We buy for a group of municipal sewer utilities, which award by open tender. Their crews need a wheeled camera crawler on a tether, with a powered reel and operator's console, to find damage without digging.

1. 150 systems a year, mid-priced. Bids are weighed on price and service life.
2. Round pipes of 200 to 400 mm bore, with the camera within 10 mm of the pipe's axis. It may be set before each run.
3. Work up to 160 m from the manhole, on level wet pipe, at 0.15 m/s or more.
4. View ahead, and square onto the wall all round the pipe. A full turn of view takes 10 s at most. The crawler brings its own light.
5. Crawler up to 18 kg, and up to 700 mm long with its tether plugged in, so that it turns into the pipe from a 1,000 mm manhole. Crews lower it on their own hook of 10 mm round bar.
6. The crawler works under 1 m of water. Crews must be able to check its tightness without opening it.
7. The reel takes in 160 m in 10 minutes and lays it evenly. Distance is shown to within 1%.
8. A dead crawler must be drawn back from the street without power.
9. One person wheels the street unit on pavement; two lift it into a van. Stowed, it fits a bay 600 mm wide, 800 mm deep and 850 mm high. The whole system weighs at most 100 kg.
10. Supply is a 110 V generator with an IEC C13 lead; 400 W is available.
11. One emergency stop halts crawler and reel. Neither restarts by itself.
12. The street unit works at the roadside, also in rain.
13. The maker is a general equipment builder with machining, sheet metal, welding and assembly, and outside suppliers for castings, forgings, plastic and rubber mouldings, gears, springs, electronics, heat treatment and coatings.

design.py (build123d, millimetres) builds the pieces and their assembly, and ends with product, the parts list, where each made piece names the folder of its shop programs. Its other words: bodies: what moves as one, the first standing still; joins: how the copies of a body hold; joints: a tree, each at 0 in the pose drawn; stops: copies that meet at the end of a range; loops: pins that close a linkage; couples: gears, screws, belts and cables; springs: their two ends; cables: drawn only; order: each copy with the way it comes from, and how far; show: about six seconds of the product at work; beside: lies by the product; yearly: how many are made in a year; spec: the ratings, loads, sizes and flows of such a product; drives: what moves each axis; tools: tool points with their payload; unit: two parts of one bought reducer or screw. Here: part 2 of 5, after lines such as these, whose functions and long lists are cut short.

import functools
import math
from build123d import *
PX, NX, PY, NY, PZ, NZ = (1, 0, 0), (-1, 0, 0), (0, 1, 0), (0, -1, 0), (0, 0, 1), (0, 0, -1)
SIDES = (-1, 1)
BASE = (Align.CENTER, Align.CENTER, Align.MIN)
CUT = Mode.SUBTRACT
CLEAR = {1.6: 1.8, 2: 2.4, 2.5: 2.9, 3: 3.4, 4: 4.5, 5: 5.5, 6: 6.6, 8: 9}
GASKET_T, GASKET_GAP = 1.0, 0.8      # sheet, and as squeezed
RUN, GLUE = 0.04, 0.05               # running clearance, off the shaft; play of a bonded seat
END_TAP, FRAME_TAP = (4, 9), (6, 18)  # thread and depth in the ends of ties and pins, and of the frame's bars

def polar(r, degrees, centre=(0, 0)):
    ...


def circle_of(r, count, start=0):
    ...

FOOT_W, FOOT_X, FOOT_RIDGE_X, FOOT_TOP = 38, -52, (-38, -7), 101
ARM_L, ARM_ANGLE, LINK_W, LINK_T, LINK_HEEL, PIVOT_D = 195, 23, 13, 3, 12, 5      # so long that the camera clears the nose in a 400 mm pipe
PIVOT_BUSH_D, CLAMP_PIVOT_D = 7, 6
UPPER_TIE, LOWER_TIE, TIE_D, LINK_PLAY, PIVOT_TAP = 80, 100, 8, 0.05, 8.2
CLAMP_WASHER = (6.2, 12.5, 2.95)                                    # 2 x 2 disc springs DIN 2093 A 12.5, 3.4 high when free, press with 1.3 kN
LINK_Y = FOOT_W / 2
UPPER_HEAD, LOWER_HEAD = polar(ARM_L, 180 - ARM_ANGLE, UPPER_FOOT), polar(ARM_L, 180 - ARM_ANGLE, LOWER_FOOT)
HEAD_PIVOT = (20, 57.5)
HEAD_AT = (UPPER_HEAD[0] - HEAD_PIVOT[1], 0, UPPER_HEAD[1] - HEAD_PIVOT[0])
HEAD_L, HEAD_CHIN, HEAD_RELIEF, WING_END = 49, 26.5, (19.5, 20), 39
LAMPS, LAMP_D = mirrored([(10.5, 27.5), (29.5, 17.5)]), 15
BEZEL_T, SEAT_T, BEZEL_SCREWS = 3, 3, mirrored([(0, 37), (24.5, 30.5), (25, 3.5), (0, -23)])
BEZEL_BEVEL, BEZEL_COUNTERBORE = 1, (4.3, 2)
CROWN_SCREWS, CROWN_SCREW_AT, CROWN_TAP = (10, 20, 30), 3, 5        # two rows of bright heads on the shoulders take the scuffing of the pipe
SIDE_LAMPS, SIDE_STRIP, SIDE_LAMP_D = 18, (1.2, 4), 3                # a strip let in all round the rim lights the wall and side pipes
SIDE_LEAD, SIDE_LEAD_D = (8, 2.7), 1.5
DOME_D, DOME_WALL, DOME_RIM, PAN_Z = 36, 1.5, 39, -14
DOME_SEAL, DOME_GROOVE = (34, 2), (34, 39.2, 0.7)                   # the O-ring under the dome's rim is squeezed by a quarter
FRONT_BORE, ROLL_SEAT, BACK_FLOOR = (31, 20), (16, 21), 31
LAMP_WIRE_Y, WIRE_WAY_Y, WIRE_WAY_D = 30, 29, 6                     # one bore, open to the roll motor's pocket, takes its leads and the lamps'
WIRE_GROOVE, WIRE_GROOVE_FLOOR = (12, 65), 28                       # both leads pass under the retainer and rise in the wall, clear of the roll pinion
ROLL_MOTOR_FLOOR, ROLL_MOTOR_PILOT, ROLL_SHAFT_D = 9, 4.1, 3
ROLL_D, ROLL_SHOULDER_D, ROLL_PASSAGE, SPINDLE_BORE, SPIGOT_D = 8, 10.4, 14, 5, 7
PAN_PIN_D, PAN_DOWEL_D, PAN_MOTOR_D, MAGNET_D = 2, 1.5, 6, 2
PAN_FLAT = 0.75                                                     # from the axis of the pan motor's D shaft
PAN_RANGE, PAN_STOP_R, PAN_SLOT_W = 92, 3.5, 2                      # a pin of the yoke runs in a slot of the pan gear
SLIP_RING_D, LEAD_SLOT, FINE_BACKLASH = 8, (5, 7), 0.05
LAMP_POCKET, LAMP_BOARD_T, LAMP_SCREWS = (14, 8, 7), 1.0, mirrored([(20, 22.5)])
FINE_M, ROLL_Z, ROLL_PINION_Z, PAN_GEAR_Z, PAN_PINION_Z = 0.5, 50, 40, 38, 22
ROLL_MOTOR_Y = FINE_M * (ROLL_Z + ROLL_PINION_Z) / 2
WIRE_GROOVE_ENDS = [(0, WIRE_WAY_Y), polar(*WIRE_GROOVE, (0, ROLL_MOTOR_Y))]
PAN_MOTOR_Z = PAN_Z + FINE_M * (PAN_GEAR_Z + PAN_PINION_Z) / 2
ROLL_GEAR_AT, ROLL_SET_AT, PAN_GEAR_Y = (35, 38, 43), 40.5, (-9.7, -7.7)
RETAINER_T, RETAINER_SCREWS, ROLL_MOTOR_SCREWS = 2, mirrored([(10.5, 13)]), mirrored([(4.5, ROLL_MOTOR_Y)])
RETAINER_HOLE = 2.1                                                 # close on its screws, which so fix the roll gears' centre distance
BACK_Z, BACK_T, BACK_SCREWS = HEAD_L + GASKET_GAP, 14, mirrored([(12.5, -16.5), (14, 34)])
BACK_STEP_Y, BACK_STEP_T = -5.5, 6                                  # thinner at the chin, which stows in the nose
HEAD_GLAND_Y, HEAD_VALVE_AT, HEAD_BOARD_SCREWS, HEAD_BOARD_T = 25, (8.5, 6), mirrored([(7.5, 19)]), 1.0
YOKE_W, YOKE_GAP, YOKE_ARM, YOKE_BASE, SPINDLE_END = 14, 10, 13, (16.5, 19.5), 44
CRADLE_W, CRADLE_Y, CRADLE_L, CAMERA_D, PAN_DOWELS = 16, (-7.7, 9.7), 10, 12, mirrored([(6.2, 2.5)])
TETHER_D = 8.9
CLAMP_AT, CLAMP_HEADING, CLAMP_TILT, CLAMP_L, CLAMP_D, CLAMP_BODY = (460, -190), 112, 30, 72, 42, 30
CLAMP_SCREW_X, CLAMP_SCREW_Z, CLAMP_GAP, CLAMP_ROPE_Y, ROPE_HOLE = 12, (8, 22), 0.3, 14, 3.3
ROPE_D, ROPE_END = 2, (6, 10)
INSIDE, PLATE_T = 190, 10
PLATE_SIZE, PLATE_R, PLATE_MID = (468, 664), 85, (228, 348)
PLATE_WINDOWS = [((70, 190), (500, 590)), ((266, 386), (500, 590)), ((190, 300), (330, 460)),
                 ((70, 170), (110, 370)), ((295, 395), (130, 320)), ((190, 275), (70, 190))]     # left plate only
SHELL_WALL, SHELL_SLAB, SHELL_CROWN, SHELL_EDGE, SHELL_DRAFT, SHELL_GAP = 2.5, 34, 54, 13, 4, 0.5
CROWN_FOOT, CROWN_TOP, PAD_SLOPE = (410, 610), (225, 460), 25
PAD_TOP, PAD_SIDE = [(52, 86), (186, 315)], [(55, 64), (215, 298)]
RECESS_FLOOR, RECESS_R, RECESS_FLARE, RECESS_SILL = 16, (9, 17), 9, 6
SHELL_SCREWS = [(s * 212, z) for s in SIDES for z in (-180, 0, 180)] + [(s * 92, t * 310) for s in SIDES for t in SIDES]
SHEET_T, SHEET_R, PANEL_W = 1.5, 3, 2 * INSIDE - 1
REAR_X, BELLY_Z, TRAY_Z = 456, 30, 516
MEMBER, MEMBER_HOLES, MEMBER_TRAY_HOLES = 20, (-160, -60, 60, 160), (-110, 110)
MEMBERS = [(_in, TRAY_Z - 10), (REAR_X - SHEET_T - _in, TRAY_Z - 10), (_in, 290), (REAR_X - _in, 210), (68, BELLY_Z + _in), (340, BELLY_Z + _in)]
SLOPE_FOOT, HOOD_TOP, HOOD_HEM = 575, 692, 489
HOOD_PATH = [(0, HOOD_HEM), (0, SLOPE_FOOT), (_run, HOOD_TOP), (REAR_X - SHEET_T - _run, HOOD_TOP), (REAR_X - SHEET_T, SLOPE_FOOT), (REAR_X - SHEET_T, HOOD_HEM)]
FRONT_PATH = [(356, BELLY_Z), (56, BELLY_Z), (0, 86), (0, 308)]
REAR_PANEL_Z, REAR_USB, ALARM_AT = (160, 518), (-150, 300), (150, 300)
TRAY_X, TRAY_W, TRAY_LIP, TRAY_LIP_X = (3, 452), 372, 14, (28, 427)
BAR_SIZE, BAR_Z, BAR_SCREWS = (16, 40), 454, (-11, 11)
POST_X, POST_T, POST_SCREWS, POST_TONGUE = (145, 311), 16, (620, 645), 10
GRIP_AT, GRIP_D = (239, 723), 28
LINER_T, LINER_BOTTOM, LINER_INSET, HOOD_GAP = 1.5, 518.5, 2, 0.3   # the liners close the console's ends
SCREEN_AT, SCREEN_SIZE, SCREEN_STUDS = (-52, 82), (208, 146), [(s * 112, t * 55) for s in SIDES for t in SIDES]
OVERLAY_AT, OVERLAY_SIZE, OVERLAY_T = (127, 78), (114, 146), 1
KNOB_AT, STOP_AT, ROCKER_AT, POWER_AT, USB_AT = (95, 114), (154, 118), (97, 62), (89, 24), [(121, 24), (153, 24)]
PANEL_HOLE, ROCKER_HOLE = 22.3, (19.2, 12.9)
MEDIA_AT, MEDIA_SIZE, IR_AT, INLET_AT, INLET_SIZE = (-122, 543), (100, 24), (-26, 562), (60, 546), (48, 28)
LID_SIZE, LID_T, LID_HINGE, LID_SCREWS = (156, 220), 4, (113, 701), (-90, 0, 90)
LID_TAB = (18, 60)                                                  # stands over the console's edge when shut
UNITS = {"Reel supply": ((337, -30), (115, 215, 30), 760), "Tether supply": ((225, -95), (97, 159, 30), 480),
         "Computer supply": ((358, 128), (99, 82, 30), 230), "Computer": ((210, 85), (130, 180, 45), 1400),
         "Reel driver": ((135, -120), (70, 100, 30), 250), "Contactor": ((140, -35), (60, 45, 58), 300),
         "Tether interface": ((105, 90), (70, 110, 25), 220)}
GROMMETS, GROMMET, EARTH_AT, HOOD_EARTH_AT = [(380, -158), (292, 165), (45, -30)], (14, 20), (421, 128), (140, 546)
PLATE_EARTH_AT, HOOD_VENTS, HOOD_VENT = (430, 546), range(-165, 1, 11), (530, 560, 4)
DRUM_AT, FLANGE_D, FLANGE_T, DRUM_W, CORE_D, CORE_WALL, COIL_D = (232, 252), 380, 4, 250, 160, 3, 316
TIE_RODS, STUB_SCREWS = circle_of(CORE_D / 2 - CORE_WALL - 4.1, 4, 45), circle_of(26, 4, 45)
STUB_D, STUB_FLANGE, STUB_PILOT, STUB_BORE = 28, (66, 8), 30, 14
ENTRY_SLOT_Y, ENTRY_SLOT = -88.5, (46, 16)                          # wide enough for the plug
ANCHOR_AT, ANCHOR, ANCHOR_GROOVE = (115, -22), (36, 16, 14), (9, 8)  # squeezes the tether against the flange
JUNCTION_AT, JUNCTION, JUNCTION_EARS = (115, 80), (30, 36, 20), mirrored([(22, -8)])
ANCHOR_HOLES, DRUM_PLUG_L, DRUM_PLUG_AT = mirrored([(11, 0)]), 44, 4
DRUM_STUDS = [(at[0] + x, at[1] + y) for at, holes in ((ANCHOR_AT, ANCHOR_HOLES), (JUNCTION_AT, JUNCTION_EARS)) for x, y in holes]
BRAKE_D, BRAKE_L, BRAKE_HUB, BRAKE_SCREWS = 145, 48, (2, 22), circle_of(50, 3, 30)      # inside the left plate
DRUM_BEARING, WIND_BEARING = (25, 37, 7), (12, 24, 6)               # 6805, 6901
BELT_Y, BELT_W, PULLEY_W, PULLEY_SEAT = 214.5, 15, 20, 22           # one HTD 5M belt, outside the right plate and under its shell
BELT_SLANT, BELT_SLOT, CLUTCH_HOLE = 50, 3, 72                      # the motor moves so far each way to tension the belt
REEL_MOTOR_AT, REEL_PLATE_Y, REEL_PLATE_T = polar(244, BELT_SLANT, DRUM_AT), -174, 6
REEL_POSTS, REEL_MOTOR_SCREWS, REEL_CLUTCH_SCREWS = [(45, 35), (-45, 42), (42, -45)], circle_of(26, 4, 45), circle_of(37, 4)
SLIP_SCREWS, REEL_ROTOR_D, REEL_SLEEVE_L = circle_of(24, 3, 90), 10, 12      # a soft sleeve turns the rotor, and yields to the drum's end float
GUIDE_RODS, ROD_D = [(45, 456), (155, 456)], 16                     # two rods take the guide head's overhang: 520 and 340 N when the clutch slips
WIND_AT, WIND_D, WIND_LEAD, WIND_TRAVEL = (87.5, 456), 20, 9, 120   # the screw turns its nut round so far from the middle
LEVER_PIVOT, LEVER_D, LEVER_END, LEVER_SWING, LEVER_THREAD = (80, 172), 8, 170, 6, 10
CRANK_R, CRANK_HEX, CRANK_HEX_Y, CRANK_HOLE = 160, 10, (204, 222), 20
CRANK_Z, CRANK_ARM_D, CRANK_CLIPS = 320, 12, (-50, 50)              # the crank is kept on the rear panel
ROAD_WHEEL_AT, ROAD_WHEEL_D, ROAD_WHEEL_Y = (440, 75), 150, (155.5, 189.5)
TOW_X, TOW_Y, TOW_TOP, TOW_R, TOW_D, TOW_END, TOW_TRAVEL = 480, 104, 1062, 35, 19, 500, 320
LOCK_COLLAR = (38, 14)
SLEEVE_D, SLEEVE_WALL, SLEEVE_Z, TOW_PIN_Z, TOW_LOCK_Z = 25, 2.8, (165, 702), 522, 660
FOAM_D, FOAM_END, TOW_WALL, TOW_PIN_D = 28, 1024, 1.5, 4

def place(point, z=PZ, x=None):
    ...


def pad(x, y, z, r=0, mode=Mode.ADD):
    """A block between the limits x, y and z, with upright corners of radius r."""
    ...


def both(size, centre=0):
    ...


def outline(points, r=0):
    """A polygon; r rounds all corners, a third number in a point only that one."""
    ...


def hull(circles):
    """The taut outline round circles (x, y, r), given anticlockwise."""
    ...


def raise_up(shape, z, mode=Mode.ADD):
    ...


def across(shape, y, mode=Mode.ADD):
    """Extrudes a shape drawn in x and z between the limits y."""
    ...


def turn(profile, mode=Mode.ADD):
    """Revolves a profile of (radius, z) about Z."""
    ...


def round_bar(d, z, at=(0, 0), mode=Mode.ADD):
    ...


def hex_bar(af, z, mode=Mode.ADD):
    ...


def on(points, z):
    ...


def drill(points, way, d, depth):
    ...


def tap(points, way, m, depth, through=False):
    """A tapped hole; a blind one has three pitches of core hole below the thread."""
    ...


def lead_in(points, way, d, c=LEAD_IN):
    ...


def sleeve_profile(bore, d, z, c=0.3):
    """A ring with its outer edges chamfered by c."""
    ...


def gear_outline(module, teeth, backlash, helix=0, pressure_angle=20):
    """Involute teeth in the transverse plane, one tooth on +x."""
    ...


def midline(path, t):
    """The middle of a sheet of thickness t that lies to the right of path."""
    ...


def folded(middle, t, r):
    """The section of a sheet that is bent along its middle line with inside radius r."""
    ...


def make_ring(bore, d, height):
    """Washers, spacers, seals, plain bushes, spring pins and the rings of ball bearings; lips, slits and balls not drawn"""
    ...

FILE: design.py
def make_test_valve():
    with BuildPart() as valve:
        round_bar(5, (-7, 0))
        hex_bar(8, (0, 4))
        turn([(0, 4), (4.2, 4), (4.2, 12), (3.2, 13), (0, 13)])
    return valve.part


def make_eye_bolt():
    with BuildPart() as eye:
        round_bar(4, (-7, 0))
        round_bar(8, (0, 3))
        with Locations(place((0, 0, 7.5), PX)):
            Torus(4.5, 1.6)
    return eye.part


def make_lead_elbow():
    with BuildPart() as elbow:
        round_bar(8, (-8, 0))
        pad(both(12), both(12), (0, 11), 2)
        with Locations(place((-6, 0, 6), NX)):
            Cylinder(4.2, 14, align=BASE)
    return elbow.part


def make_head_socket():
    """IEC 61076-2-104, M8."""
    with BuildPart() as socket:
        round_bar(8, (-6, 12))
        hex_bar(11, (0, 3))
        round_bar(5.5, (6, 12), mode=CUT)
    return socket.part


HEAD_PLUG_AT, HEAD_PLUG_L = 5, 26


def make_head_plug():
    with BuildPart() as plug:
        turn([(4, 0), (5, 0), (5, 9), (4.5, 10), (4.5, 20), (3, HEAD_PLUG_L), (0, HEAD_PLUG_L), (0, 7), (4, 7)])
    return plug.part


def link(heel, tie, foot):
    with BuildPart() as bar:
        raise_up(hull([(-heel, 0, LINK_W / 2), (ARM_L, 0, LINK_W / 2)]), (0, LINK_T))
        drill([(0, 0, 0)], PZ, foot, LINK_T)
        drill([(ARM_L, 0, 0)], PZ, PIVOT_BUSH_D, LINK_T)
        drill([(tie, 0, 0)], PZ, CLEAR[4], LINK_T)
    return bar.part


def make_upper_link():
    return link(LINK_HEEL, UPPER_TIE, CLAMP_PIVOT_D)


def make_lower_link():
    return link(0, LOWER_TIE, PIVOT_BUSH_D)


def tapped_rod(d, length, end_tap):
    with BuildPart() as rod:
        turn(sleeve_profile(0, d, both(length), 0.4))
        for s in SIDES:
            tap([(0, 0, s * length / 2)], (0, 0, -s), *end_tap)
    return rod.part


def make_link_tie():
    return tapped_rod(TIE_D, FOOT_W + 2 * LINK_PLAY, END_TAP)


def shoulder_screw(d, shoulder, m, length):
    """ISO 7379 pattern."""
    r, head, top = (d - RUN) / 2, d / 2 + 2, shoulder + m - 0.5
    with BuildPart() as screw:
        turn([(0, -length), (0.4 * m, -length), (m / 2, 0.5 - length), (m / 2, 0), (r, 0), (r, shoulder), (head, shoulder), (head, top - 0.5), (head - 0.5, top), (0, top)])
        hex_bar(3, (top - 2.3, top), CUT)
    return screw.part


def make_pivot_screw():
    return shoulder_screw(PIVOT_D, LINK_T + 0.2, 4, 7)


def make_arm_clamp_screw():
    """Its shoulder sets the squeeze of the disc springs."""
    return shoulder_screw(CLAMP_PIVOT_D, LINK_PLAY + LINK_T + CLAMP_WASHER[2], 5, 9.5)


# ================================================================ camera head
def head_outline(grow=0):
    (inner_x, inner_y), (outer_x, outer_y) = LAMPS[1], LAMPS[3]
    return hull([(0, 0, HEAD_CHIN + grow), (outer_x, outer_y, 12.5 + grow), (inner_x, inner_y, 14.5 + grow), (-inner_x, inner_y, 14.5 + grow), (-outer_x, outer_y, 12.5 + grow)])


def back_room(grow=0):
    return hull([(0, 0, 14.5 + grow), (0, ROLL_MOTOR_Y, 12.5 + grow)])


def back_outline():
    with BuildSketch() as shape:
        add(head_outline())
        Rectangle(FOOT_W, 100, mode=Mode.INTERSECT)
    return shape.sketch


def lamp_chain(d, neck):
    """Four lamp circles on an arc, linked by necks."""
    row = sorted(LAMPS)
    with BuildSketch() as shape:
        for a, b in zip(row, row[1:]):
            add(hull([(*a, neck / 2), (*b, neck / 2)]))
        with Locations(*row):
            Circle(d / 2)
    return shape.sketch


HEAD_TOP = LAMPS[1][1] + 14.5


_rise = (LAMPS[3][0] - LAMPS[1][0], LAMPS[3][1] - LAMPS[1][1])
SHOULDER = math.degrees(math.atan2(*_rise[::-1]) + math.acos((14.5 - 12.5) / math.hypot(*_rise)))      # the way that the head's sloping shoulder faces
_seat = polar(CROWN_SCREW_AT, SHOULDER - 90, polar(14.5, SHOULDER, LAMPS[1]))
CROWN_ROWS = [([(s * _seat[0], _seat[1], z) for z in CROWN_SCREWS], Vector(polar(1, 90 - s * (90 - SHOULDER)))) for s in SIDES]


def head_rim():
    """The band round the head's edge in which the side lamps lie."""
    with BuildSketch() as band:
        add(head_outline())
        add(head_outline(-SIDE_STRIP[0]), mode=CUT)
    return band.sketch


def make_side_lamps():
    edge = head_outline().outer_wire()
    with BuildPart() as strip:
        raise_up(head_rim(), (0, SIDE_STRIP[1]))
        for k in range(SIDE_LAMPS):
            at, way = edge @ ((k + 0.5) / SIDE_LAMPS), edge % ((k + 0.5) / SIDE_LAMPS)
            with Locations(place((at.X, at.Y, SIDE_STRIP[1] / 2), (way.Y, -way.X, 0))):
                Cylinder(SIDE_LAMP_D / 2, SIDE_STRIP[0])
    return strip.part


def make_head_housing():
    lower_pivot = (LOWER_HEAD[1] - HEAD_AT[2], LOWER_HEAD[0] - HEAD_AT[0])
    with BuildPart() as head:
        raise_up(head_outline(), (0, HEAD_L))
        for s in SIDES:      # flanks for the lower links
            raise_up(outline([(s * LINK_Y, -40), (s * 60, -40), (s * 60, HEAD_RELIEF[0]), (s * LINK_Y, HEAD_RELIEF[0], 4.5)]), (HEAD_RELIEF[1], HEAD_L), CUT)
            pad(sorted((s * LINK_Y, s * 60)), both(120), (WING_END, HEAD_L), mode=CUT)      # the wings end ahead of the tyres
            tap([(s * LINK_Y, *lower_pivot)], (-s, 0, 0), 4, PIVOT_TAP)
        raise_up(head_rim(), (0, SIDE_STRIP[1]), CUT)
        drill([(SIDE_LEAD[0], HEAD_TOP, SIDE_LEAD[1])], NY, SIDE_LEAD_D, HEAD_TOP - LAMPS[1][1])
        add(make_ring(*DOME_GROOVE), mode=CUT)
        round_bar(FRONT_BORE[0], (0, FRONT_BORE[1]), mode=CUT)
        round_bar(ROLL_PASSAGE, (0, HEAD_L), mode=CUT)
        round_bar(ROLL_SEAT[0], (ROLL_SEAT[1], HEAD_L), mode=CUT)
        raise_up(back_room(), (BACK_FLOOR, HEAD_L), CUT)
        pad(both(15), both(10.4, ROLL_MOTOR_Y), (ROLL_MOTOR_FLOOR, BACK_FLOOR), 4.3, CUT)
        raise_up(lamp_chain(*LAMP_POCKET[:2]), (0, LAMP_POCKET[2]), CUT)
        drill([(0, WIRE_WAY_Y, 0)], PZ, WIRE_WAY_D, BACK_FLOOR)
        raise_up(hull([(*at, WIRE_WAY_D / 2) for at in WIRE_GROOVE_ENDS]), (WIRE_GROOVE_FLOOR, HEAD_L), CUT)
        tap(on(BEZEL_SCREWS, 0), PZ, 2, 6.5)
        tap(on(LAMP_SCREWS, LAMP_POCKET[2]), PZ, 2, 5)
        tap(on(RETAINER_SCREWS, BACK_FLOOR), NZ, 2, 5)
        tap(on(BACK_SCREWS, HEAD_L), NZ, 3, 8)
        for row, out in CROWN_ROWS:
            tap(row, -out, 2, CROWN_TAP)
        tap([(LINK_Y, 0, ROLL_SET_AT)], NX, 4, 6, through=True)      # the key reaches the roll gear here
    return head.part


LENS_RIM = LAMP_D + 1.6


def face_plate(t, dome, lamp):
    with BuildPart() as plate:
        raise_up(head_outline(), (-t, 0))
        drill([(0, 0, 0)], NZ, dome, t)
        drill(on(LAMPS, 0), NZ, lamp, t)
        drill(on(BEZEL_SCREWS, 0), NZ, CLEAR[2], t)
    return plate.part


def make_lens_seat():
    """Locates the dome's rim. The lenses are bonded into it, which seals them where the gasket spans the lamp pocket."""
    return face_plate(SEAT_T, DOME_RIM + 0.2, LENS_RIM + 0.2)


def make_bezel():
    with BuildPart() as bezel:
        add(face_plate(BEZEL_T, DOME_D + 0.3, LAMP_D + 0.2))
        chamfer(bezel.faces().sort_by(Axis.Z)[0].outer_wire().edges(), BEZEL_BEVEL)
        drill(on(BEZEL_SCREWS, -BEZEL_T), PZ, *BEZEL_COUNTERBORE)
    return bezel.part


def make_bezel_gasket():
    with BuildPart() as gasket:
        raise_up(head_outline(), (0, GASKET_T))
        drill([(0, 0, 0)], PZ, DOME_GROOVE[1] + 0.2, GASKET_T)
        drill(on(LAMPS, 0), PZ, LAMP_POCKET[0], GASKET_T)
        drill(on(BEZEL_SCREWS, 0), PZ, CLEAR[2], GASKET_T)
    return gasket.part


def make_dome():
    centre, r = PAN_Z + GASKET_GAP, DOME_D / 2
    with BuildPart() as dome:
        with BuildSketch(Plane.XZ):
            with BuildLine():
                Polyline((r, centre), (r, -SEAT_T), (DOME_RIM / 2, -SEAT_T), (DOME_RIM / 2, 0), (r - DOME_WALL, 0), (r - DOME_WALL, centre))
                CenterArc((0, centre), r - DOME_WALL, 0, -90)
                Line((0, centre - r + DOME_WALL), (0, centre - r))
                CenterArc((0, centre), r, -90, 90)
            make_face()
        revolve(axis=Axis.Z)
    return dome.part


def make_lamp_lens():
    with BuildPart() as lens:
        turn([(0, -SEAT_T - BEZEL_T), (LAMP_D / 2, -SEAT_T - BEZEL_T), (LAMP_D / 2, -SEAT_T), (LENS_RIM / 2, -SEAT_T), (LENS_RIM / 2, 0), (6.5, 0), (3, 4), (0, 4)])
    return lens.part


def make_lamp_board():
    with BuildPart() as board:
        raise_up(lamp_chain(LAMP_POCKET[0] - 0.8, LAMP_POCKET[1] - 0.8), (0, LAMP_BOARD_T))
        drill(on(LAMP_SCREWS, 0), PZ, 2.2, LAMP_BOARD_T)
    return board.part


def make_head_back():
    with BuildPart() as back:
        raise_up(back_outline(), (0, BACK_T))
        pad(both(FOOT_W), (-HEAD_CHIN, BACK_STEP_Y), (BACK_STEP_T, BACK_T), mode=CUT)
        drill(on(BACK_SCREWS, 0), PZ, CLEAR[3], BACK_T)
        drill([(0, 0, 0)], PZ, SLIP_RING_D + GLUE, 9)
        tap([(0, HEAD_GLAND_Y, 0)], PZ, 8, BACK_T, through=True)
        tap([(*HEAD_VALVE_AT, 0)], PZ, 5, BACK_T, through=True)
        tap(on(HEAD_BOARD_SCREWS, 0), PZ, 2, 3.6)
        for s in SIDES:
            tap([(s * LINK_Y, HEAD_PIVOT[0], HEAD_PIVOT[1] - BACK_Z)], (-s, 0, 0), 4, PIVOT_TAP)
        pad(both(LEAD_SLOT[0]), (0, HEAD_GLAND_Y), (0, LEAD_SLOT[1]), mode=CUT)      # way for the slip ring's leads
    return back.part


def make_back_gasket():
    with BuildPart() as gasket:
        raise_up(back_outline(), (0, GASKET_T))
        raise_up(back_room(), (0, GASKET_T), CUT)
        drill(on(BACK_SCREWS, 0), PZ, CLEAR[3], GASKET_T)
    return gasket.part


def make_head_board():
    with BuildPart() as board:
        raise_up(back_room(-0.6), (0, HEAD_BOARD_T))
        drill([(0, 0, 0)], PZ, 9, HEAD_BOARD_T)
        drill(on(HEAD_BOARD_SCREWS, 0), PZ, 2.2, HEAD_BOARD_T)
    return board.part


def make_bearing_retainer():
    with BuildPart() as plate:
        raise_up(back_room(-0.3), (0, RETAINER_T))
        drill([(0, 0, 0)], PZ, ROLL_PASSAGE, RETAINER_T)
        drill([(0, ROLL_MOTOR_Y, 0)], PZ, ROLL_MOTOR_PILOT, RETAINER_T)
        drill(on(RETAINER_SCREWS, 0), PZ, RETAINER_HOLE, RETAINER_T)
        drill(on(ROLL_MOTOR_SCREWS, 0), PZ, CLEAR[1.6], RETAINER_T)
    return plate.part


def make_roll_motor():
    with BuildPart() as motor:
        pad(both(12), both(10), (-9, 0), 2)
        round_bar(12, (-21, -9))
        pad(both(12), both(10), (-21, 0), mode=Mode.INTERSECT)
        round_bar(4, (0, 0.7))
        round_bar(3.1, (-5, 0.7), mode=CUT)
        drill([(x, 0, 0) for x, _ in ROLL_MOTOR_SCREWS], NZ, 1.6, 3)
    return motor.part


def fine_gear(teeth, z, hub, bore, set_screw):
    """A module 0.5 gear of the camera with a hub (d, from, to) and a set screw on +x."""
    with BuildPart() as gear:
        raise_up(gear_outline(FINE_M, teeth, FINE_BACKLASH), z)
        if hub:
            round_bar(hub[0], hub[1:])
        round_bar(bore, (-50, 50), mode=CUT)
        if set_screw is not None:
            drill([(0, 0, set_screw)], PX, 2.5, hub[0])
    return gear.part


ROLL_HUB_D, PINION_HUB_D, ROLL_MAGNET_R = 14, 9, 9.5


def make_roll_gear():
    with BuildPart() as gear:
        add(fine_gear(ROLL_Z, ROLL_GEAR_AT[:2], (ROLL_HUB_D, *ROLL_GEAR_AT[1:]), ROLL_D, ROLL_SET_AT))
        add(Pos(0, 0, BACK_FLOOR) * make_ring(ROLL_D, ROLL_SHOULDER_D, ROLL_GEAR_AT[0] - BACK_FLOOR))
        drill([(0, -ROLL_MAGNET_R, ROLL_GEAR_AT[1])], NZ, MAGNET_D + GLUE, ROLL_GEAR_AT[1] - ROLL_GEAR_AT[0])
    return gear.part


def make_roll_pinion():
    return fine_gear(ROLL_PINION_Z, ROLL_GEAR_AT[:2], (PINION_HUB_D, *ROLL_GEAR_AT[1:]), ROLL_SHAFT_D, ROLL_SET_AT)


PAN_SLOT_END = PAN_RANGE - math.degrees((PAN_SLOT_W - PAN_DOWEL_D) / 2 / PAN_STOP_R)


def make_pan_gear():
    with BuildSketch() as slot:
        SlotArc(Edge.make_three_point_arc(*(polar(PAN_STOP_R, a - 90) for a in (-PAN_SLOT_END, 0, PAN_SLOT_END))), PAN_SLOT_W)
    with BuildPart() as gear:
        add(fine_gear(PAN_GEAR_Z, (0, PAN_GEAR_Y[1] - PAN_GEAR_Y[0]), None, PAN_BEARING_D, None))
        drill(on(PAN_DOWELS, 0), PZ, PAN_DOWEL_D + GLUE, PAN_GEAR_Y[1] - PAN_GEAR_Y[0])
        raise_up(slot.sketch, (0, PAN_GEAR_Y[1] - PAN_GEAR_Y[0]), CUT)
    return gear.part


def make_pan_pinion():
    width = (0, PAN_GEAR_Y[1] - PAN_GEAR_Y[0])
    with BuildPart() as gear:
        add(fine_gear(PAN_PINION_Z, width, None, PAN_PIN_D, None))
        pad((PAN_FLAT, PAN_PIN_D), both(PAN_PIN_D), width)
    return gear.part


_spigot = (SPIGOT_D - RUN) / 2
SPINDLE_PROFILE = [(SPINDLE_BORE / 2, YOKE_BASE[0]), (SPIGOT_D / 2 - 0.3, YOKE_BASE[0]), (_spigot, YOKE_BASE[0] + 0.5), (_spigot, YOKE_BASE[1]), (ROLL_SHOULDER_D / 2, YOKE_BASE[1]),
                   (ROLL_SHOULDER_D / 2, ROLL_SEAT[1]), (ROLL_D / 2, ROLL_SEAT[1]), (ROLL_D / 2, SPINDLE_END - 0.4), (ROLL_D / 2 - 0.4, SPINDLE_END), (SPINDLE_BORE / 2, SPINDLE_END)]


def make_roll_spindle():
    with BuildPart() as spindle:
        turn(SPINDLE_PROFILE)
    return spindle.part


YOKE_BRIDGE, PAN_BEARING_D = (PAN_MOTOR_Z - 4.2, 4), 2.05      # reamed for the stock pins


def make_yoke():
    """x back along the roll axis, y along the pan axis, z across."""
    front, (base, back) = PAN_Z - 4, YOKE_BASE
    with BuildPart() as yoke:
        raise_up(outline([(front, -YOKE_ARM), (back, -YOKE_ARM), (back, YOKE_ARM), (front, YOKE_ARM), (front, YOKE_GAP), (YOKE_BRIDGE[0], YOKE_GAP, 1.5),
                          YOKE_BRIDGE, (base, YOKE_BRIDGE[1], 1.5), (base, -YOKE_GAP, 1.5), (front, -YOKE_GAP)]), both(YOKE_W))
        drill([(PAN_Z, -YOKE_ARM, 0)], PY, PAN_BEARING_D, 2 * YOKE_ARM)
        drill([(PAN_Z + PAN_STOP_R, -YOKE_ARM, 0)], PY, PAN_DOWEL_D + GLUE, YOKE_ARM - YOKE_GAP)
        drill([(PAN_MOTOR_Z, YOKE_ARM, 0)], NY, PAN_MOTOR_D, YOKE_ARM - YOKE_BRIDGE[1])
        drill([(back, 0, 0)], NX, SPIGOT_D, back - base + 1.5)
        tap([(PAN_MOTOR_Z, 8.5, YOKE_W / 2)], NZ, 2, YOKE_W / 2, through=True)
    return yoke.part


def make_cradle():
    """x across, y along the pan axis, z back; origin where the axes cross."""
    with BuildPart() as cradle:
        pad(both(CRADLE_W), CRADLE_Y, both(CRADLE_L), 1)
        round_bar(CAMERA_D, both(CRADLE_L), mode=CUT)
        drill([(0, CRADLE_Y[0], 0)], PY, PAN_BEARING_D, CRADLE_Y[1] - CRADLE_Y[0])
        drill([(x, CRADLE_Y[0], -z) for x, z in PAN_DOWELS], PY, PAN_DOWEL_D + GLUE, 3.1)
    return cradle.part


def make_camera():
    front = -CRADLE_L / 2
    with BuildPart() as camera:
        turn([(0, -front), (CAMERA_D / 2 - 0.03, -front), (CAMERA_D / 2 - 0.03, front), (7.4, front), (7.4, front - 1.5), (4, front - 1.5), (4, front - 8), (2.8, front - 8), (2, front - 7), (0, front - 7.4)])
    return camera.part


def make_pan_motor():
    with BuildPart() as motor:
        round_bar(PAN_MOTOR_D - RUN, (-20, 0))
        round_bar(2.1, (-4, 0), mode=CUT)
    return motor.part


def make_capsule(d, length, bore):
    """The stator of a capsule slip ring."""
    with BuildPart() as capsule:
        round_bar(d, (0, length))
        round_bar(bore, (0, length - 2), mode=CUT)
    return capsule.part


CLAMP_PROFILE = [(TETHER_D / 2 - 0.2, 0), (CLAMP_D / 2 - 3, 0), (CLAMP_D / 2, 3), (CLAMP_D / 2, CLAMP_BODY), (8, CLAMP_L - 18), (8, CLAMP_L - 1), (7, CLAMP_L), (TETHER_D / 2 - 0.2, CLAMP_L)]
CLAMP_SEAT = 8


def make_clamp_half():
    """Two of them squeeze the tether; each has two screws and two threads."""
    with BuildPart() as half:
        turn(CLAMP_PROFILE)
        pad(both(2 * CLAMP_D), (-CLAMP_D, 0), (0, CLAMP_L), mode=CUT)
        drill([(CLAMP_SCREW_X, 0, z) for z in CLAMP_SCREW_Z], PY, CLEAR[3], CLAMP_D)
        drill([(CLAMP_SCREW_X, CLAMP_SEAT, z) for z in CLAMP_SCREW_Z], PY, 6, CLAMP_D)
        tap([(-CLAMP_SCREW_X, 0, z) for z in CLAMP_SCREW_Z], PY, 3, 9)
        drill([(0, CLAMP_ROPE_Y, 0)], PZ, ROPE_HOLE, CLAMP_L)
        tap([(0, CLAMP_ROPE_Y, 0)], PZ, 4, ROPE_END[1] + 2)
    return half.part


def make_rope_terminal():
    with BuildPart() as terminal:
        hex_bar(7, (-ROPE_END[0], 0))
        round_bar(4, (0, ROPE_END[1]))
        round_bar(ROPE_D, (-ROPE_END[0], ROPE_END[1]), mode=CUT)
    return terminal.part


# ================================================================ trolley frame and skin
REEL_POST_AT = [(REEL_MOTOR_AT[0] + x, REEL_MOTOR_AT[1] + y) for x, y in REEL_POSTS]
CROSS_RODS = [*GUIDE_RODS, ROAD_WHEEL_AT]


def side_plate(side):
    """Drawn in the trolley's x and z, from z = 0 (inner face) outward; side -1 is the drive side, closed to guard the belt."""
    z, inward = sorted((0, -side * PLATE_T)), (0, 0, -side)
    bolts = MEMBERS + CROSS_RODS + [(BAR_SIZE[0] / 2, BAR_Z + d) for d in BAR_SCREWS] + [(x, h) for x in POST_X for h in POST_SCREWS]
    with BuildPart() as plate:
        pad(both(PLATE_SIZE[0], PLATE_MID[0]), both(PLATE_SIZE[1], PLATE_MID[1]), z, PLATE_R)
        drill(on(bolts, 0), inward, CLEAR[6], PLATE_T)
        for at, (_, d, width) in ((DRUM_AT, DRUM_BEARING), (WIND_AT, WIND_BEARING)):
            drill([(*at, 0)], inward, d, width)
            drill([(*at, 0)], inward, d - 4, PLATE_T)
            lead_in([(*at, 0)], inward, d)
        tap([(*PLATE_EARTH_AT, 0)], inward, 4, PLATE_T, through=True)
        tap([(PLATE_MID[0] + x, PLATE_MID[1] + y, 0) for x, y in SHELL_SCREWS], inward, 5, PLATE_T, through=True)
        if side < 0:
            round_bar(CLUTCH_HOLE, z, REEL_MOTOR_AT, CUT)
            for at in REEL_POST_AT:
                raise_up(hull([(*polar(s * BELT_SLOT, BELT_SLANT, at), CLEAR[6] / 2) for s in SIDES]), z, CUT)
        else:
            for x, y in PLATE_WINDOWS:
                pad(x, y, z, 20, CUT)
            tap([(DRUM_AT[0] + x, DRUM_AT[1] + y, 0) for x, y in SLIP_SCREWS], inward, 4, PLATE_T, through=True)
            drill([(DRUM_AT[0] + x, DRUM_AT[1] + y, 0) for x, y in BRAKE_SCREWS], inward, CLEAR[6], PLATE_T)
    return plate.part


def make_right_plate():
    return side_plate(-1)


def make_left_plate():
    return side_plate(1)

@functools.cache
def shell_form(inset, below=0):
    """The side shell's outside, or its inside with inset = the wall; below carries the skirt on past the rim."""
    lean, slope = math.tan(math.radians(SHELL_DRAFT)), math.radians(PAD_SLOPE)
    slab, crown = SHELL_SLAB - inset, SHELL_CROWN - inset
    with BuildPart() as pads:      # four raised fields, between which the X lies
        top, side = [(x, y) for x, y in PAD_TOP] + [(-x, y) for x, y in PAD_TOP[::-1]], [(x, -y) for x, y in PAD_SIDE] + PAD_SIDE[::-1]
        for field in (top, side, [(-x, -y) for x, y in top], [(-x, -y) for x, y in side]):
            ring = field[-1:] + field + field[:1]
            loft([Pos(0, 0, h) * outline(midline(ring, -2 * (inset / math.cos(slope) + (h - SHELL_SLAB) * math.tan(slope)))[1:-1], 10 - inset)
                  for h in (slab - 1, crown + 1)], ruled=True)
    with BuildPart() as roof:
        loft([Pos(0, 0, h) * outline([(a * w / 2, b * l / 2) for a, b in ((-1, -1), (1, -1), (1, 1), (-1, 1))]) for (w, l), h in ((CROWN_FOOT, slab), (CROWN_TOP, crown))], ruled=True)
        add(pads.part, mode=Mode.INTERSECT)
        upright = outline([(-4 - inset / 2, crown - 8), (4 + inset / 2, crown - 8), (12 + inset / 2, crown + 2), (-12 - inset / 2, crown + 2)])
        across(upright, both(PLATE_SIZE[1]), CUT)
        level = outline([(-3 - inset / 3, crown - 12), (3 + inset / 3, crown - 12), (21 + inset / 3, crown + 2), (-21 - inset / 3, crown + 2)])
        extrude(Plane.YZ * level, PLATE_SIZE[0] / 2, both=True, mode=CUT)
    with BuildPart() as form:
        for h in (-below, slab):
            with BuildSketch(Plane.XY.offset(h)):
                RectangleRounded(PLATE_SIZE[0] - 2 * (inset + h * lean), PLATE_SIZE[1] - 2 * (inset + h * lean), PLATE_R - inset - h * lean)
        loft(ruled=True)
        fillet(form.edges().group_by(Axis.Z)[-1], SHELL_EDGE - inset)
        add(roof.part)
        floor, spread = RECESS_FLOOR - inset, (RECESS_R[1] - RECESS_R[0]) / (SHELL_SLAB - RECESS_FLOOR)
        for x, y in SHELL_SCREWS:      # a scallop for each screw, open toward the rim
            way = Vector(x, 0) if abs(y) < CROWN_FOOT[1] / 2 else Vector(0, y)
            radii = [RECESS_R[0] + 0.7 * inset + h * spread for h in (0, 40)]
            loft([place((x, y, floor + h), PZ, way) * hull([(0, 0, r), (30, 0, r + RECESS_FLARE)]) for h, r in zip((0, 40), radii)], ruled=True, mode=CUT)
        sills = form.edges().filter_by_position(Axis.Z, floor - 0.01, floor + 0.01)
        fillet([e for e in sills if max(abs(e.center().X) - PLATE_SIZE[0] / 2, abs(e.center().Y) - PLATE_SIZE[1] / 2) > -2 - inset], RECESS_SILL - inset)
    return form.part


@functools.cache
def make_side_shell():
    with BuildPart() as shell:
        add(shell_form(0))
        add(shell_form(SHELL_WALL, 1), mode=CUT)
        pad(both(2 * PLATE_SIZE[0]), both(2 * PLATE_SIZE[1]), (0, SHELL_GAP), mode=CUT)
        drill(on(SHELL_SCREWS, 0), PZ, 6, RECESS_FLOOR + 1)
    return shell.part


_fall = (SHELL_CROWN - SHELL_SLAB) / (CROWN_FOOT[0] - CROWN_TOP[0]) * 2
CRANK_WAY = Plane((WIND_AT[0] - PLATE_MID[0], PLATE_MID[1] - WIND_AT[1], SHELL_SLAB + _fall * (CROWN_FOOT[0] / 2 + WIND_AT[0] - PLATE_MID[0])), z_dir=(_fall, 0, -1))


def make_left_shell():
    """The same forming, with a hole in line with the wind screw."""
    with BuildPart() as shell:
        add(make_side_shell())
        with Locations(CRANK_WAY):
            Cylinder(CRANK_HOLE / 2, 4 * SHELL_WALL, mode=CUT)
    return shell.part


def make_cross_member():
    with BuildPart() as member:
        pad(both(MEMBER), both(2 * INSIDE), both(MEMBER))
        tap([(-MEMBER / 2, y, 0) for y in MEMBER_HOLES], PX, 4, 14)
        tap([(0, y, MEMBER / 2) for y in MEMBER_TRAY_HOLES], NZ, 4, 14)
        for s in SIDES:
            tap([(0, s * INSIDE, 0)], (0, -s, 0), *FRAME_TAP)
    return member.part


def make_cross_bar():
    with BuildPart() as bar:
        pad(both(BAR_SIZE[0]), both(2 * INSIDE), both(BAR_SIZE[1]))
        for s in SIDES:
            tap([(0, s * INSIDE, z) for z in BAR_SCREWS], (0, -s, 0), *FRAME_TAP)
    return bar.part


def make_cross_rod():
    """Guide rods of the level wind, and axle of the transport wheels."""
    return tapped_rod(ROD_D, 2 * INSIDE, FRAME_TAP)


SLOPE = Plane((0, 0, SLOPE_FOOT), x_dir=NY, z_dir=(-1, 0, 1))
PANEL_FITTINGS = [KNOB_AT, STOP_AT, POWER_AT, *USB_AT]
SCREEN_STUD_AT = [(SCREEN_AT[0] + x, SCREEN_AT[1] + y) for x, y in SCREEN_STUDS]
MEDIA_STUD_AT = [(MEDIA_AT[0] + s * (MEDIA_SIZE[0] / 2 + 7), MEDIA_AT[1]) for s in SIDES]
INLET_STUD_AT = [(INLET_AT[0] + s * (INLET_SIZE[0] / 2 + 7), INLET_AT[1]) for s in SIDES]
LINER_Y, PLATE_TOP = INSIDE - LINER_T, PLATE_MID[1] + PLATE_SIZE[1] / 2
NOTCH_W, NOTCH_Y, HINGE_SCREW_X = POST_T + 2 * HOOD_GAP, LINER_Y - POST_TONGUE - HOOD_GAP, 130


def window(plane, at, size, depth):
    extrude(plane * Pos(*at) * outline([(a * size[0] / 2, b * size[1] / 2) for a, b in ((-1, -1), (1, -1), (1, 1), (-1, 1))]), depth, both=True, mode=CUT)


def make_console():
    rear = REAR_X - SHEET_T
    with BuildPart() as hood:
        across(folded(midline(HOOD_PATH, SHEET_T), SHEET_T, SHEET_R), both(2 * (LINER_Y - HOOD_GAP)))
        for s in SIDES:      # notches for the handle posts
            for x in POST_X:
                pad(both(NOTCH_W, x), sorted((s * NOTCH_Y, s * INSIDE)), (HOOD_TOP - 5, HOOD_TOP), mode=CUT)
        window(SLOPE, SCREEN_AT, (SCREEN_SIZE[0] + 0.6, SCREEN_SIZE[1] + 0.6), 2)
        window(SLOPE, ROCKER_AT, ROCKER_HOLE, 2)
        window(Plane.YZ, MEDIA_AT, (MEDIA_SIZE[0] + 0.6, MEDIA_SIZE[1] + 0.6), 2)
        window(Plane.YZ.offset(rear), INLET_AT, (INLET_SIZE[0] + 0.6, INLET_SIZE[1] + 0.6), 2)
        drill([SLOPE.from_local_coords(p) for p in PANEL_FITTINGS], -SLOPE.z_dir, PANEL_HOLE, SHEET_T)
        drill([SLOPE.from_local_coords(p) for p in SCREEN_STUD_AT], -SLOPE.z_dir, 3, SHEET_T)
        low, high, w = HOOD_VENT
        for y in HOOD_VENTS:
            extrude(Plane.YZ.offset(rear) * hull([(y, low, w / 2), (y, high, w / 2)]), 2, both=True, mode=CUT)
        drill([(0, *IR_AT)], PX, 8.2, SHEET_T)
        drill([(0, *p) for p in MEDIA_STUD_AT], PX, 3, SHEET_T)
        drill([(rear, *p) for p in INLET_STUD_AT], NX, 3, SHEET_T)
        drill([(x, y, MEMBERS[0][1]) for y in MEMBER_HOLES for x in (0, rear - SHEET_T)] + [(rear - SHEET_T, *HOOD_EARTH_AT)], PX, CLEAR[4], SHEET_T)
        drill([(HINGE_SCREW_X, -SCREEN_AT[0] + y, HOOD_TOP) for y in LID_SCREWS], NZ, CLEAR[3], SHEET_T)
    return hood.part


def make_console_liner():
    """Lies on a side plate under the handle posts, and rises past it to the console's roof. Drawn in the trolley's x and z."""
    t = (0, LINER_T)
    with BuildPart() as liner:
        pad(both(PLATE_SIZE[0] - 2 * LINER_INSET, PLATE_MID[0]), both(PLATE_SIZE[1] - 2 * LINER_INSET, PLATE_MID[1]), t, PLATE_R - LINER_INSET)
        raise_up(outline(HOOD_PATH[1:-1], SHEET_R + SHEET_T), t)
        pad(both(PLATE_SIZE[0], PLATE_MID[0]), (0, LINER_BOTTOM), t, mode=CUT)
        for x in POST_X:
            pad(both(NOTCH_W, x), (PLATE_TOP, HOOD_TOP), t, mode=CUT)
        drill([(x, z, 0) for x in POST_X for z in POST_SCREWS], PZ, CLEAR[6], LINER_T)
        drill([(*PLATE_EARTH_AT, 0)], PZ, CLEAR[4], LINER_T)
    return liner.part


DIAL_TICKS = [(polar(18, a, KNOB_AT), polar(21, a, KNOB_AT)) for a in range(-45, 226, 27)]


def make_control_plate():
    with BuildPart() as plate:
        pad(both(OVERLAY_SIZE[0], OVERLAY_AT[0]), both(OVERLAY_SIZE[1], OVERLAY_AT[1]), (0, OVERLAY_T), 4)
        drill(on(PANEL_FITTINGS, 0), PZ, PANEL_HOLE, OVERLAY_T)
        window(Plane.XY, ROCKER_AT, ROCKER_HOLE, 2)
        for a, b in DIAL_TICKS:
            raise_up(hull([(*a, 0.1), (*b, 0.1)]), (OVERLAY_T - 0.3, OVERLAY_T), CUT)
    return plate.part


def make_front_panel():
    with BuildPart() as panel:
        across(folded(midline(FRONT_PATH, SHEET_T), SHEET_T, SHEET_R), both(PANEL_W))
        drill([(0, y, MEMBERS[2][1]) for y in MEMBER_HOLES[1:3]], PX, CLEAR[4], SHEET_T)
        drill([(x, y, BELLY_Z) for x, _ in MEMBERS[4:] for y in MEMBER_HOLES[::3]], PZ, CLEAR[4], SHEET_T)
    return panel.part


LEVER_SLOT = (LEVER_PIVOT[1] - (REAR_X - DRUM_AT[0] - LEVER_PIVOT[0]) * math.tan(math.radians(LEVER_SWING)) + 0.1, LEVER_PIVOT[1] - 0.15)


def make_rear_panel():
    """Drawn in the trolley's y and z."""
    with BuildPart() as panel:
        pad(both(PANEL_W), REAR_PANEL_Z, (0, SHEET_T), 3)
        drill([(y, z, 0) for y in MEMBER_HOLES for _, z in (MEMBERS[1], MEMBERS[3])], PZ, CLEAR[4], SHEET_T)
        drill(on([REAR_USB, ALARM_AT], 0), PZ, PANEL_HOLE, SHEET_T)
        drill([(y, CRANK_Z, 0) for y in CRANK_CLIPS], PZ, CLEAR[4], SHEET_T)
        raise_up(hull([(y, DRUM_AT[1], LEVER_D / 2 + 0.2) for y in LEVER_SLOT]), (0, SHEET_T), CUT)
        for y in range(-75, 76, 15):      # vents
            raise_up(hull([(y, 400, 2.5), (y, 460, 2.5)]), (0, SHEET_T), CUT)
    return panel.part


def unit_screws(size):
    return [(s * (size[0] / 2 - 12), s * (size[1] / 2 - 12)) for s in SIDES]


UNIT_SCREWS = [(at[0] + x, at[1] + y) for at, size, _ in UNITS.values() for x, y in unit_screws(size)]
TRAY_SCREWS = [(x, y) for x, _ in MEMBERS[:2] for y in MEMBER_TRAY_HOLES]
TRAY_PATH = [(-TRAY_W / 2, SHEET_T - TRAY_LIP), (-TRAY_W / 2, SHEET_T), (TRAY_W / 2, SHEET_T), (TRAY_W / 2, SHEET_T - TRAY_LIP)]


def make_tray():
    with BuildPart() as tray:
        extrude(Plane.YZ.offset(TRAY_LIP_X[0]) * folded(midline(TRAY_PATH, SHEET_T), SHEET_T, SHEET_R), TRAY_LIP_X[1] - TRAY_LIP_X[0], dir=PX)
        pad(TRAY_X, both(TRAY_W - 20), (0, SHEET_T))
        drill(on(UNIT_SCREWS + TRAY_SCREWS + [EARTH_AT], 0), PZ, CLEAR[4], SHEET_T)
        drill(on(GROMMETS, 0), PZ, GROMMET[1], SHEET_T)
    return tray.part


def make_unit(size):
    """A boxed supply or controller with its terminal strip, screwed on from below."""
    with BuildPart() as box:
        pad(both(size[0]), both(size[1]), (0, size[2]), 2)
        pad((-size[0] / 2, 10 - size[0] / 2), both(size[1] - 16), (size[2] - 10, size[2]), mode=CUT)
        drill(on(unit_screws(size), 0), PZ, 4, 6)
    return box.part


def make_grommet(bore, hole, t):
    r, lip = hole / 2, 0.6 * hole
    with BuildPart() as grommet:
        turn([(bore / 2, -2), (lip, -2), (lip, 0), (r, 0), (r, t), (lip, t), (lip, t + 2), (bore / 2, t + 2)])
    return grommet.part


def make_screen():
    """z = 0 is the console's outer face."""
    with BuildPart() as screen:
        pad(both(SCREEN_SIZE[0]), both(SCREEN_SIZE[1]), (-SHEET_T, -0.3))
        pad(both(SCREEN_SIZE[0] - 7), both(SCREEN_SIZE[1] - 7), (-0.8, 0), mode=CUT)      # the glass lies in a narrow bezel
        pad(both(SCREEN_SIZE[0] + 26), both(SCREEN_SIZE[1] + 6), (-SHEET_T - 2, -SHEET_T), 2)
        pad(both(SCREEN_SIZE[0] + 4), both(SCREEN_SIZE[1] + 6), (-24, -SHEET_T - 2), 2)
        drill(on(SCREEN_STUDS, 0), NZ, CLEAR[3], 5)
    return screen.part


def flanged_socket(size, depth, mouths):
    with BuildPart() as socket:
        pad(both(size[0]), both(size[1]), (-depth, 1), 1)
        pad(both(size[0] + 22), both(size[1] + 2), (-SHEET_T - 2, -SHEET_T), 2)
        drill([(s * (size[0] / 2 + 7), 0, 0) for s in SIDES], NZ, CLEAR[3], 5)
        for x, w, h in mouths:
            pad(both(w, x), both(h), (-9, 1), mode=CUT)
    return socket.part


def make_media_panel():
    return flanged_socket(MEDIA_SIZE, 24, [(-32, 15, 5.5), (0, 25, 2.5), (28, 12.5, 5), (42, 3.5, 3.5)])


def make_mains_inlet():
    """IEC 60320 C14 with switch and fuse drawer."""
    return flanged_socket(INLET_SIZE, 30, [(-11, 18, 23), (4, 6, 22), (16, 10, 19)])


@functools.cache
def make_stud(m, length):
    """Pressed in flush from z = 0."""
    with BuildPart() as stud:
        round_bar(m, (0, length))
    return stud.part


def panel_fitting(head, depth):
    """A fitting for a 22 mm panel hole; head is its profile above the panel."""
    with BuildPart() as fitting:
        turn([(0, -depth), (9, -depth), (9, -12), (11, -12), (11, 0), *head])
    return fitting.part


def make_stop_button():
    with BuildPart() as button:
        add(panel_fitting([(14.5, 0), (14.5, 8), (9, 9), (9, 17), (19, 18), (20, 20), (20, 26, 2), (12, 29), (0, 29.5)], 45))
        drill(on(circle_of(20.4, 24), 17), PZ, 2, 12)      # ribbed rim
    return button.part


def make_speed_knob():
    with BuildPart() as knob:
        add(panel_fitting([(16, 0), (16, 3), (13, 4), (12, 19, 2), (0, 19)], 30))
        pad(both(1), (3, 13), (18, 19), mode=CUT)
    return knob.part


def make_power_button():
    return panel_fitting([(14, 0), (13, 2.5), (9, 2.5), (9, 1.5), (8, 1.5), (8, 3.5), (0, 3.5)], 28)


def make_usb_socket():
    """USB type A."""
    with BuildPart() as socket:
        add(panel_fitting([(13.5, 0), (12.5, 2.5), (0, 2.5)], 26))
        pad(both(12.5), both(5.1), (-8, 2.5), mode=CUT)
    return socket.part


def make_alarm_socket():
    """For the gas alarm's plug, which closes the stop circuit."""
    return panel_fitting([(13.5, 0), (12.5, 2.5), (6, 2.5), (6, 10), (4, 10), (4, 2.5), (0, 2.5)], 26)


def make_rocker():
    with BuildPart() as switch:
        pad(both(19), both(12.7), (-11, 0))
        pad(both(7.8), both(4.8), (-17, -11))
        pad(both(21), both(15), (0, 2))
        across(outline([(-8.3, 2), (8.3, 2), (8.3, 5), (0, 3.1), (-8.3, 3.1)]), both(10))
    return switch.part


def make_infrared_eye():
    with BuildPart() as eye:
        turn([(0, -12), (4, -12), (4, 0), (5.5, 0), (5.5, 3, 2), (0, 3)])
    return eye.part


LID_SCREW_X = 30


def make_lid():
    """Screen cover, folded back; origin on the hinge pin."""
    with BuildPart() as lid:
        pad((6, 6 + LID_SIZE[0]), both(LID_SIZE[1]), (0, LID_T), 8)
        pad((LID_SIZE[0] - 6, 6 + LID_SIZE[0] + LID_TAB[0]), both(LID_TAB[1]), (0, LID_T), 8)
        tap([(LID_SCREW_X, y, 0) for y in LID_SCREWS], PZ, 3, LID_T, through=True)
    return lid.part


def hinge_leaf(knuckles, section, screw, hole):
    with BuildPart() as leaf:
        across(outline(section), both(LID_SIZE[1] - 10))
        with Locations(place((0, 0, 0), PY)):
            Cylinder(4.3, LID_SIZE[1], mode=CUT)
        for y, length in knuckles:
            with Locations(place((0, y, 0), PY)):
                Cylinder(4, length)
            across(outline([(0, 0), *section[:1], *section[-1:]]), both(length, y))
        drill([(screw[0], y, screw[1]) for y in LID_SCREWS], PZ, hole, 3)
    return leaf.part


def make_hinge_base():
    low = HOOD_TOP - LID_HINGE[1]
    return hinge_leaf([(s * 80, 49.6) for s in SIDES], [(1.5, -5), (7, low), (22, low), (22, low + 3), (8, low + 3), (3.6, -4)], (HINGE_SCREW_X - LID_HINGE[0], low), 3)


def make_hinge_flap():
    return hinge_leaf([(0, 110)], [(4.5, -2), (36, -2), (36, 0), (4.5, 0)], (LID_SCREW_X, -2), CLEAR[3])


def make_bumper(d, height, stud):
    with BuildPart() as foot:
        turn([(0, -height), (d / 2 - 2, -height), (d / 2, 0), (0, 0)])
        if stud:
            round_bar(4, (0, stud))
    return foot.part


def make_handle_post():
    """Drawn in the trolley's y and z, from the liner's face at the plate's top."""
    top = PLATE_TOP
    eye, r = (GRIP_AT[0] - LINER_Y, GRIP_AT[1] - top), GRIP_D / 2 + 0.5
    with BuildPart() as post:
        raise_up(outline([(-POST_TONGUE, POST_SCREWS[0] - top - 12), (0, POST_SCREWS[0] - top - 12), (0, 5.5, 4), (22, 5.5), polar(r - 0.2, -45, eye), polar(r - 0.2, 130, eye),
                          (-POST_TONGUE, 11)]), both(POST_T))
        round_bar(2 * r, both(POST_T), eye)
        round_bar(GRIP_D - 5, both(POST_T), eye, CUT)
        tap([(0, z - top, 0) for z in POST_SCREWS], NX, 6, POST_TONGUE, through=True)
    return post.part


GRIP_HALF = (POST_X[1] - POST_X[0]) / 2
_end = [(GRIP_D / 2, GRIP_HALF - POST_T / 2), (GRIP_D / 2 - 2.475, GRIP_HALF - POST_T / 2), (GRIP_D / 2 - 2.475, GRIP_HALF + POST_T / 2), (GRIP_D / 2 - 3.5, GRIP_HALF + POST_T / 2 + 2),
        (0, GRIP_HALF + POST_T / 2 + 2)]
GRIP_PROFILE = _end + [(r, -z) for r, z in _end[::-1]]


def make_carry_bar():
    with BuildPart() as bar:
        turn(GRIP_PROFILE)
    return bar.part


def tow_path(end):
    with BuildLine(Plane.YZ) as path:
        FilletPolyline((-TOW_Y, end), (-TOW_Y, TOW_TOP), (TOW_Y, TOW_TOP), (TOW_Y, end), radius=TOW_R)
    return path.line


def tow_sweep(d, bore, end):
    with BuildPart() as tube:
        with BuildSketch(Plane((0, -TOW_Y, end))):
            Circle(d / 2)
            Circle(bore / 2, mode=CUT)
        sweep(path=tow_path(end))
    return tube.part


def make_tow_handle():
    with BuildPart() as handle:
        add(tow_sweep(TOW_D, TOW_D - 2 * TOW_WALL, TOW_END))
        drill([(-TOW_D, s * TOW_Y, TOW_PIN_Z) for s in SIDES], PX, TOW_PIN_D, 2 * TOW_D)
    return handle.part


def make_tow_grip():
    return tow_sweep(FOAM_D, TOW_D, FOAM_END)


TOW_SLOT = (TOW_PIN_Z - TOW_TRAVEL + 0.2, TOW_PIN_Z - 0.2, TOW_PIN_D + 0.4)


def make_tow_sleeve():
    with BuildPart() as sleeve:
        round_bar(SLEEVE_D, SLEEVE_Z)
        round_bar(SLEEVE_D - 2 * SLEEVE_WALL, SLEEVE_Z, mode=CUT)
        low, high, w = TOW_SLOT      # the stop pin runs here
        extrude(Plane.YZ * hull([(0, low, w / 2), (0, high, w / 2)]), SLEEVE_D, dir=PX, mode=CUT)
        drill([(0, 0, TOW_LOCK_Z)], PX, CLEAR[5], SLEEVE_D)
    return sleeve.part


LOCK_PROFILE = sleeve_profile(SLEEVE_D + 0.1, LOCK_COLLAR[0], both(LOCK_COLLAR[1]), 1)


def make_lock_collar():
    """Gives the thumb screw more thread than the sleeve's wall has."""
    with BuildPart() as collar:
        turn(LOCK_PROFILE)
        tap([(LOCK_COLLAR[0] / 2, 0, 0)], NX, 5, LOCK_COLLAR[0] / 2, through=True)
    return collar.part


TOW_BRACKET = (TOW_X - REAR_X + 20, 2 * TOW_Y + 40, 16)


def make_tow_bracket():
    reach, width, t = TOW_BRACKET
    with BuildPart() as bracket:
        half = [(0, width / 2, 3), (reach, width / 2, 12), (reach, TOW_Y - 20, 12), (12, TOW_Y - 28, 8)]
        raise_up(outline(half + [(x, -y, r) for x, y, r in half[::-1]]), both(t))
        drill([(TOW_X - REAR_X, s * TOW_Y, -t / 2) for s in SIDES], PZ, SLEEVE_D + 0.1, t)
        drill([(0, y, 0) for y in MEMBER_HOLES[1:3]], PX, CLEAR[4], 12)
        for s in SIDES:
            drill([(TOW_X - REAR_X, s * TOW_Y, 0)], (0, s, 0), 6, 20)
    return bracket.part


def make_thumb_screw():
    """Its tip is at z = 0."""
    with BuildPart() as screw:
        round_bar(5, (0, 12))
        turn([(0, 12), (5, 12), (5, 17), (10, 17), (10, 22, 1), (0, 22)])
    return screw.part


def make_road_wheel():
    r, w = ROAD_WHEEL_D / 2, ROAD_WHEEL_Y[1] - ROAD_WHEEL_Y[0]
    with BuildPart() as wheel:
        turn([(ROD_D / 2 + 0.1, 0), (16, 0), (16, 11), (52, 11), (54, 2), (r, 2, 9), (r, w - 2, 9), (54, w - 2), (52, w - 11), (16, w - 11), (16, w), (ROD_D / 2 + 0.1, w)])
    return wheel.part


def make_collar():
    """DIN 705 for a 16 mm shaft."""
    with BuildPart() as collar:
        turn(sleeve_profile(ROD_D + 0.04, 28, (0, 12), 0.5))
        drill([(0, 0, 6)], PX, 6, 15)
    return collar.part


# ================================================================ reel
def make_drum_flange():
    with BuildPart() as flange:
        round_bar(FLANGE_D, (0, FLANGE_T))
        drill([(0, 0, 0)], PZ, STUB_PILOT + 0.25, FLANGE_T)
        drill(on(TIE_RODS, 0), PZ, 8.4, FLANGE_T)
        drill(on(STUB_SCREWS, 0), PZ, CLEAR[6], FLANGE_T)
        drill(on(DRUM_STUDS, 0), PZ, 5, FLANGE_T)
        raise_up(hull([(x, ENTRY_SLOT_Y, ENTRY_SLOT[1] / 2) for x in both(ENTRY_SLOT[0] - ENTRY_SLOT[1])]), (0, FLANGE_T), CUT)
    return flange.part


def make_drum_core():
    with BuildPart() as core:
        round_bar(CORE_D, both(DRUM_W))
        round_bar(CORE_D - 2 * CORE_WALL, both(DRUM_W), mode=CUT)
    return core.part


def make_tether_anchor():
    """z = 0 lies on the flange; the tether runs along y."""
    width, length, t = ANCHOR
    with BuildPart() as bar:
        pad(both(width), both(length), (0, t), 2)
        pad(both(ANCHOR_GROOVE[0]), both(length), (0, ANCHOR_GROOVE[1]), mode=CUT)
        drill(on(ANCHOR_HOLES, 0), PZ, CLEAR[5], t)
    return bar.part


def make_junction_box():
    """Terminals for the slip ring's leads, and a socket IEC 61076-2-101, M12, that points along -y."""
    width, length, height = JUNCTION
    with BuildPart() as box:
        pad(both(width), both(length), (0, height), 3)
        raise_up(hull([(*at, 6.5) for at in JUNCTION_EARS]), (0, ANCHOR[2]))
        drill(on(JUNCTION_EARS, 0), PZ, CLEAR[5], ANCHOR[2])
        with Locations(place((0, -length / 2, height / 2), NY)):
            Cylinder(6, 12, align=BASE)
        drill([(0, -length / 2 - 12, height / 2)], PY, 8.2, 8)
    return box.part


def make_drum_plug():
    with BuildPart() as plug:
        turn([(6, 0), (7.25, 0), (7.25, 12), (6.5, 13), (7, 14), (7, 32), (5.5, DRUM_PLUG_L), (0, DRUM_PLUG_L), (0, 8), (6, 8)])
    return plug.part


STUB_Z = DRUM_W / 2 + FLANGE_T
STUB_END, PULLEY_Y = INSIDE + DRUM_BEARING[2], both(PULLEY_W, BELT_Y)
_journal = DRUM_BEARING[0] / 2
BRAKE_Y = INSIDE - BRAKE_L
BRAKE_KEY_Y, CIRCLIP_Y = BRAKE_Y + sum(BRAKE_HUB) / 2, BRAKE_Y + BRAKE_HUB[1] + 0.05
_root = lambda d: [(STUB_PILOT / 2 - 0.5, STUB_Z - FLANGE_T), (STUB_PILOT / 2, STUB_Z - FLANGE_T + 0.5), (STUB_PILOT / 2, STUB_Z), (STUB_FLANGE[0] / 2, STUB_Z),
                   (STUB_FLANGE[0] / 2, STUB_Z + STUB_FLANGE[1]), (d / 2 + 2, STUB_Z + STUB_FLANGE[1]), (d / 2, STUB_Z + STUB_FLANGE[1] + 2)]
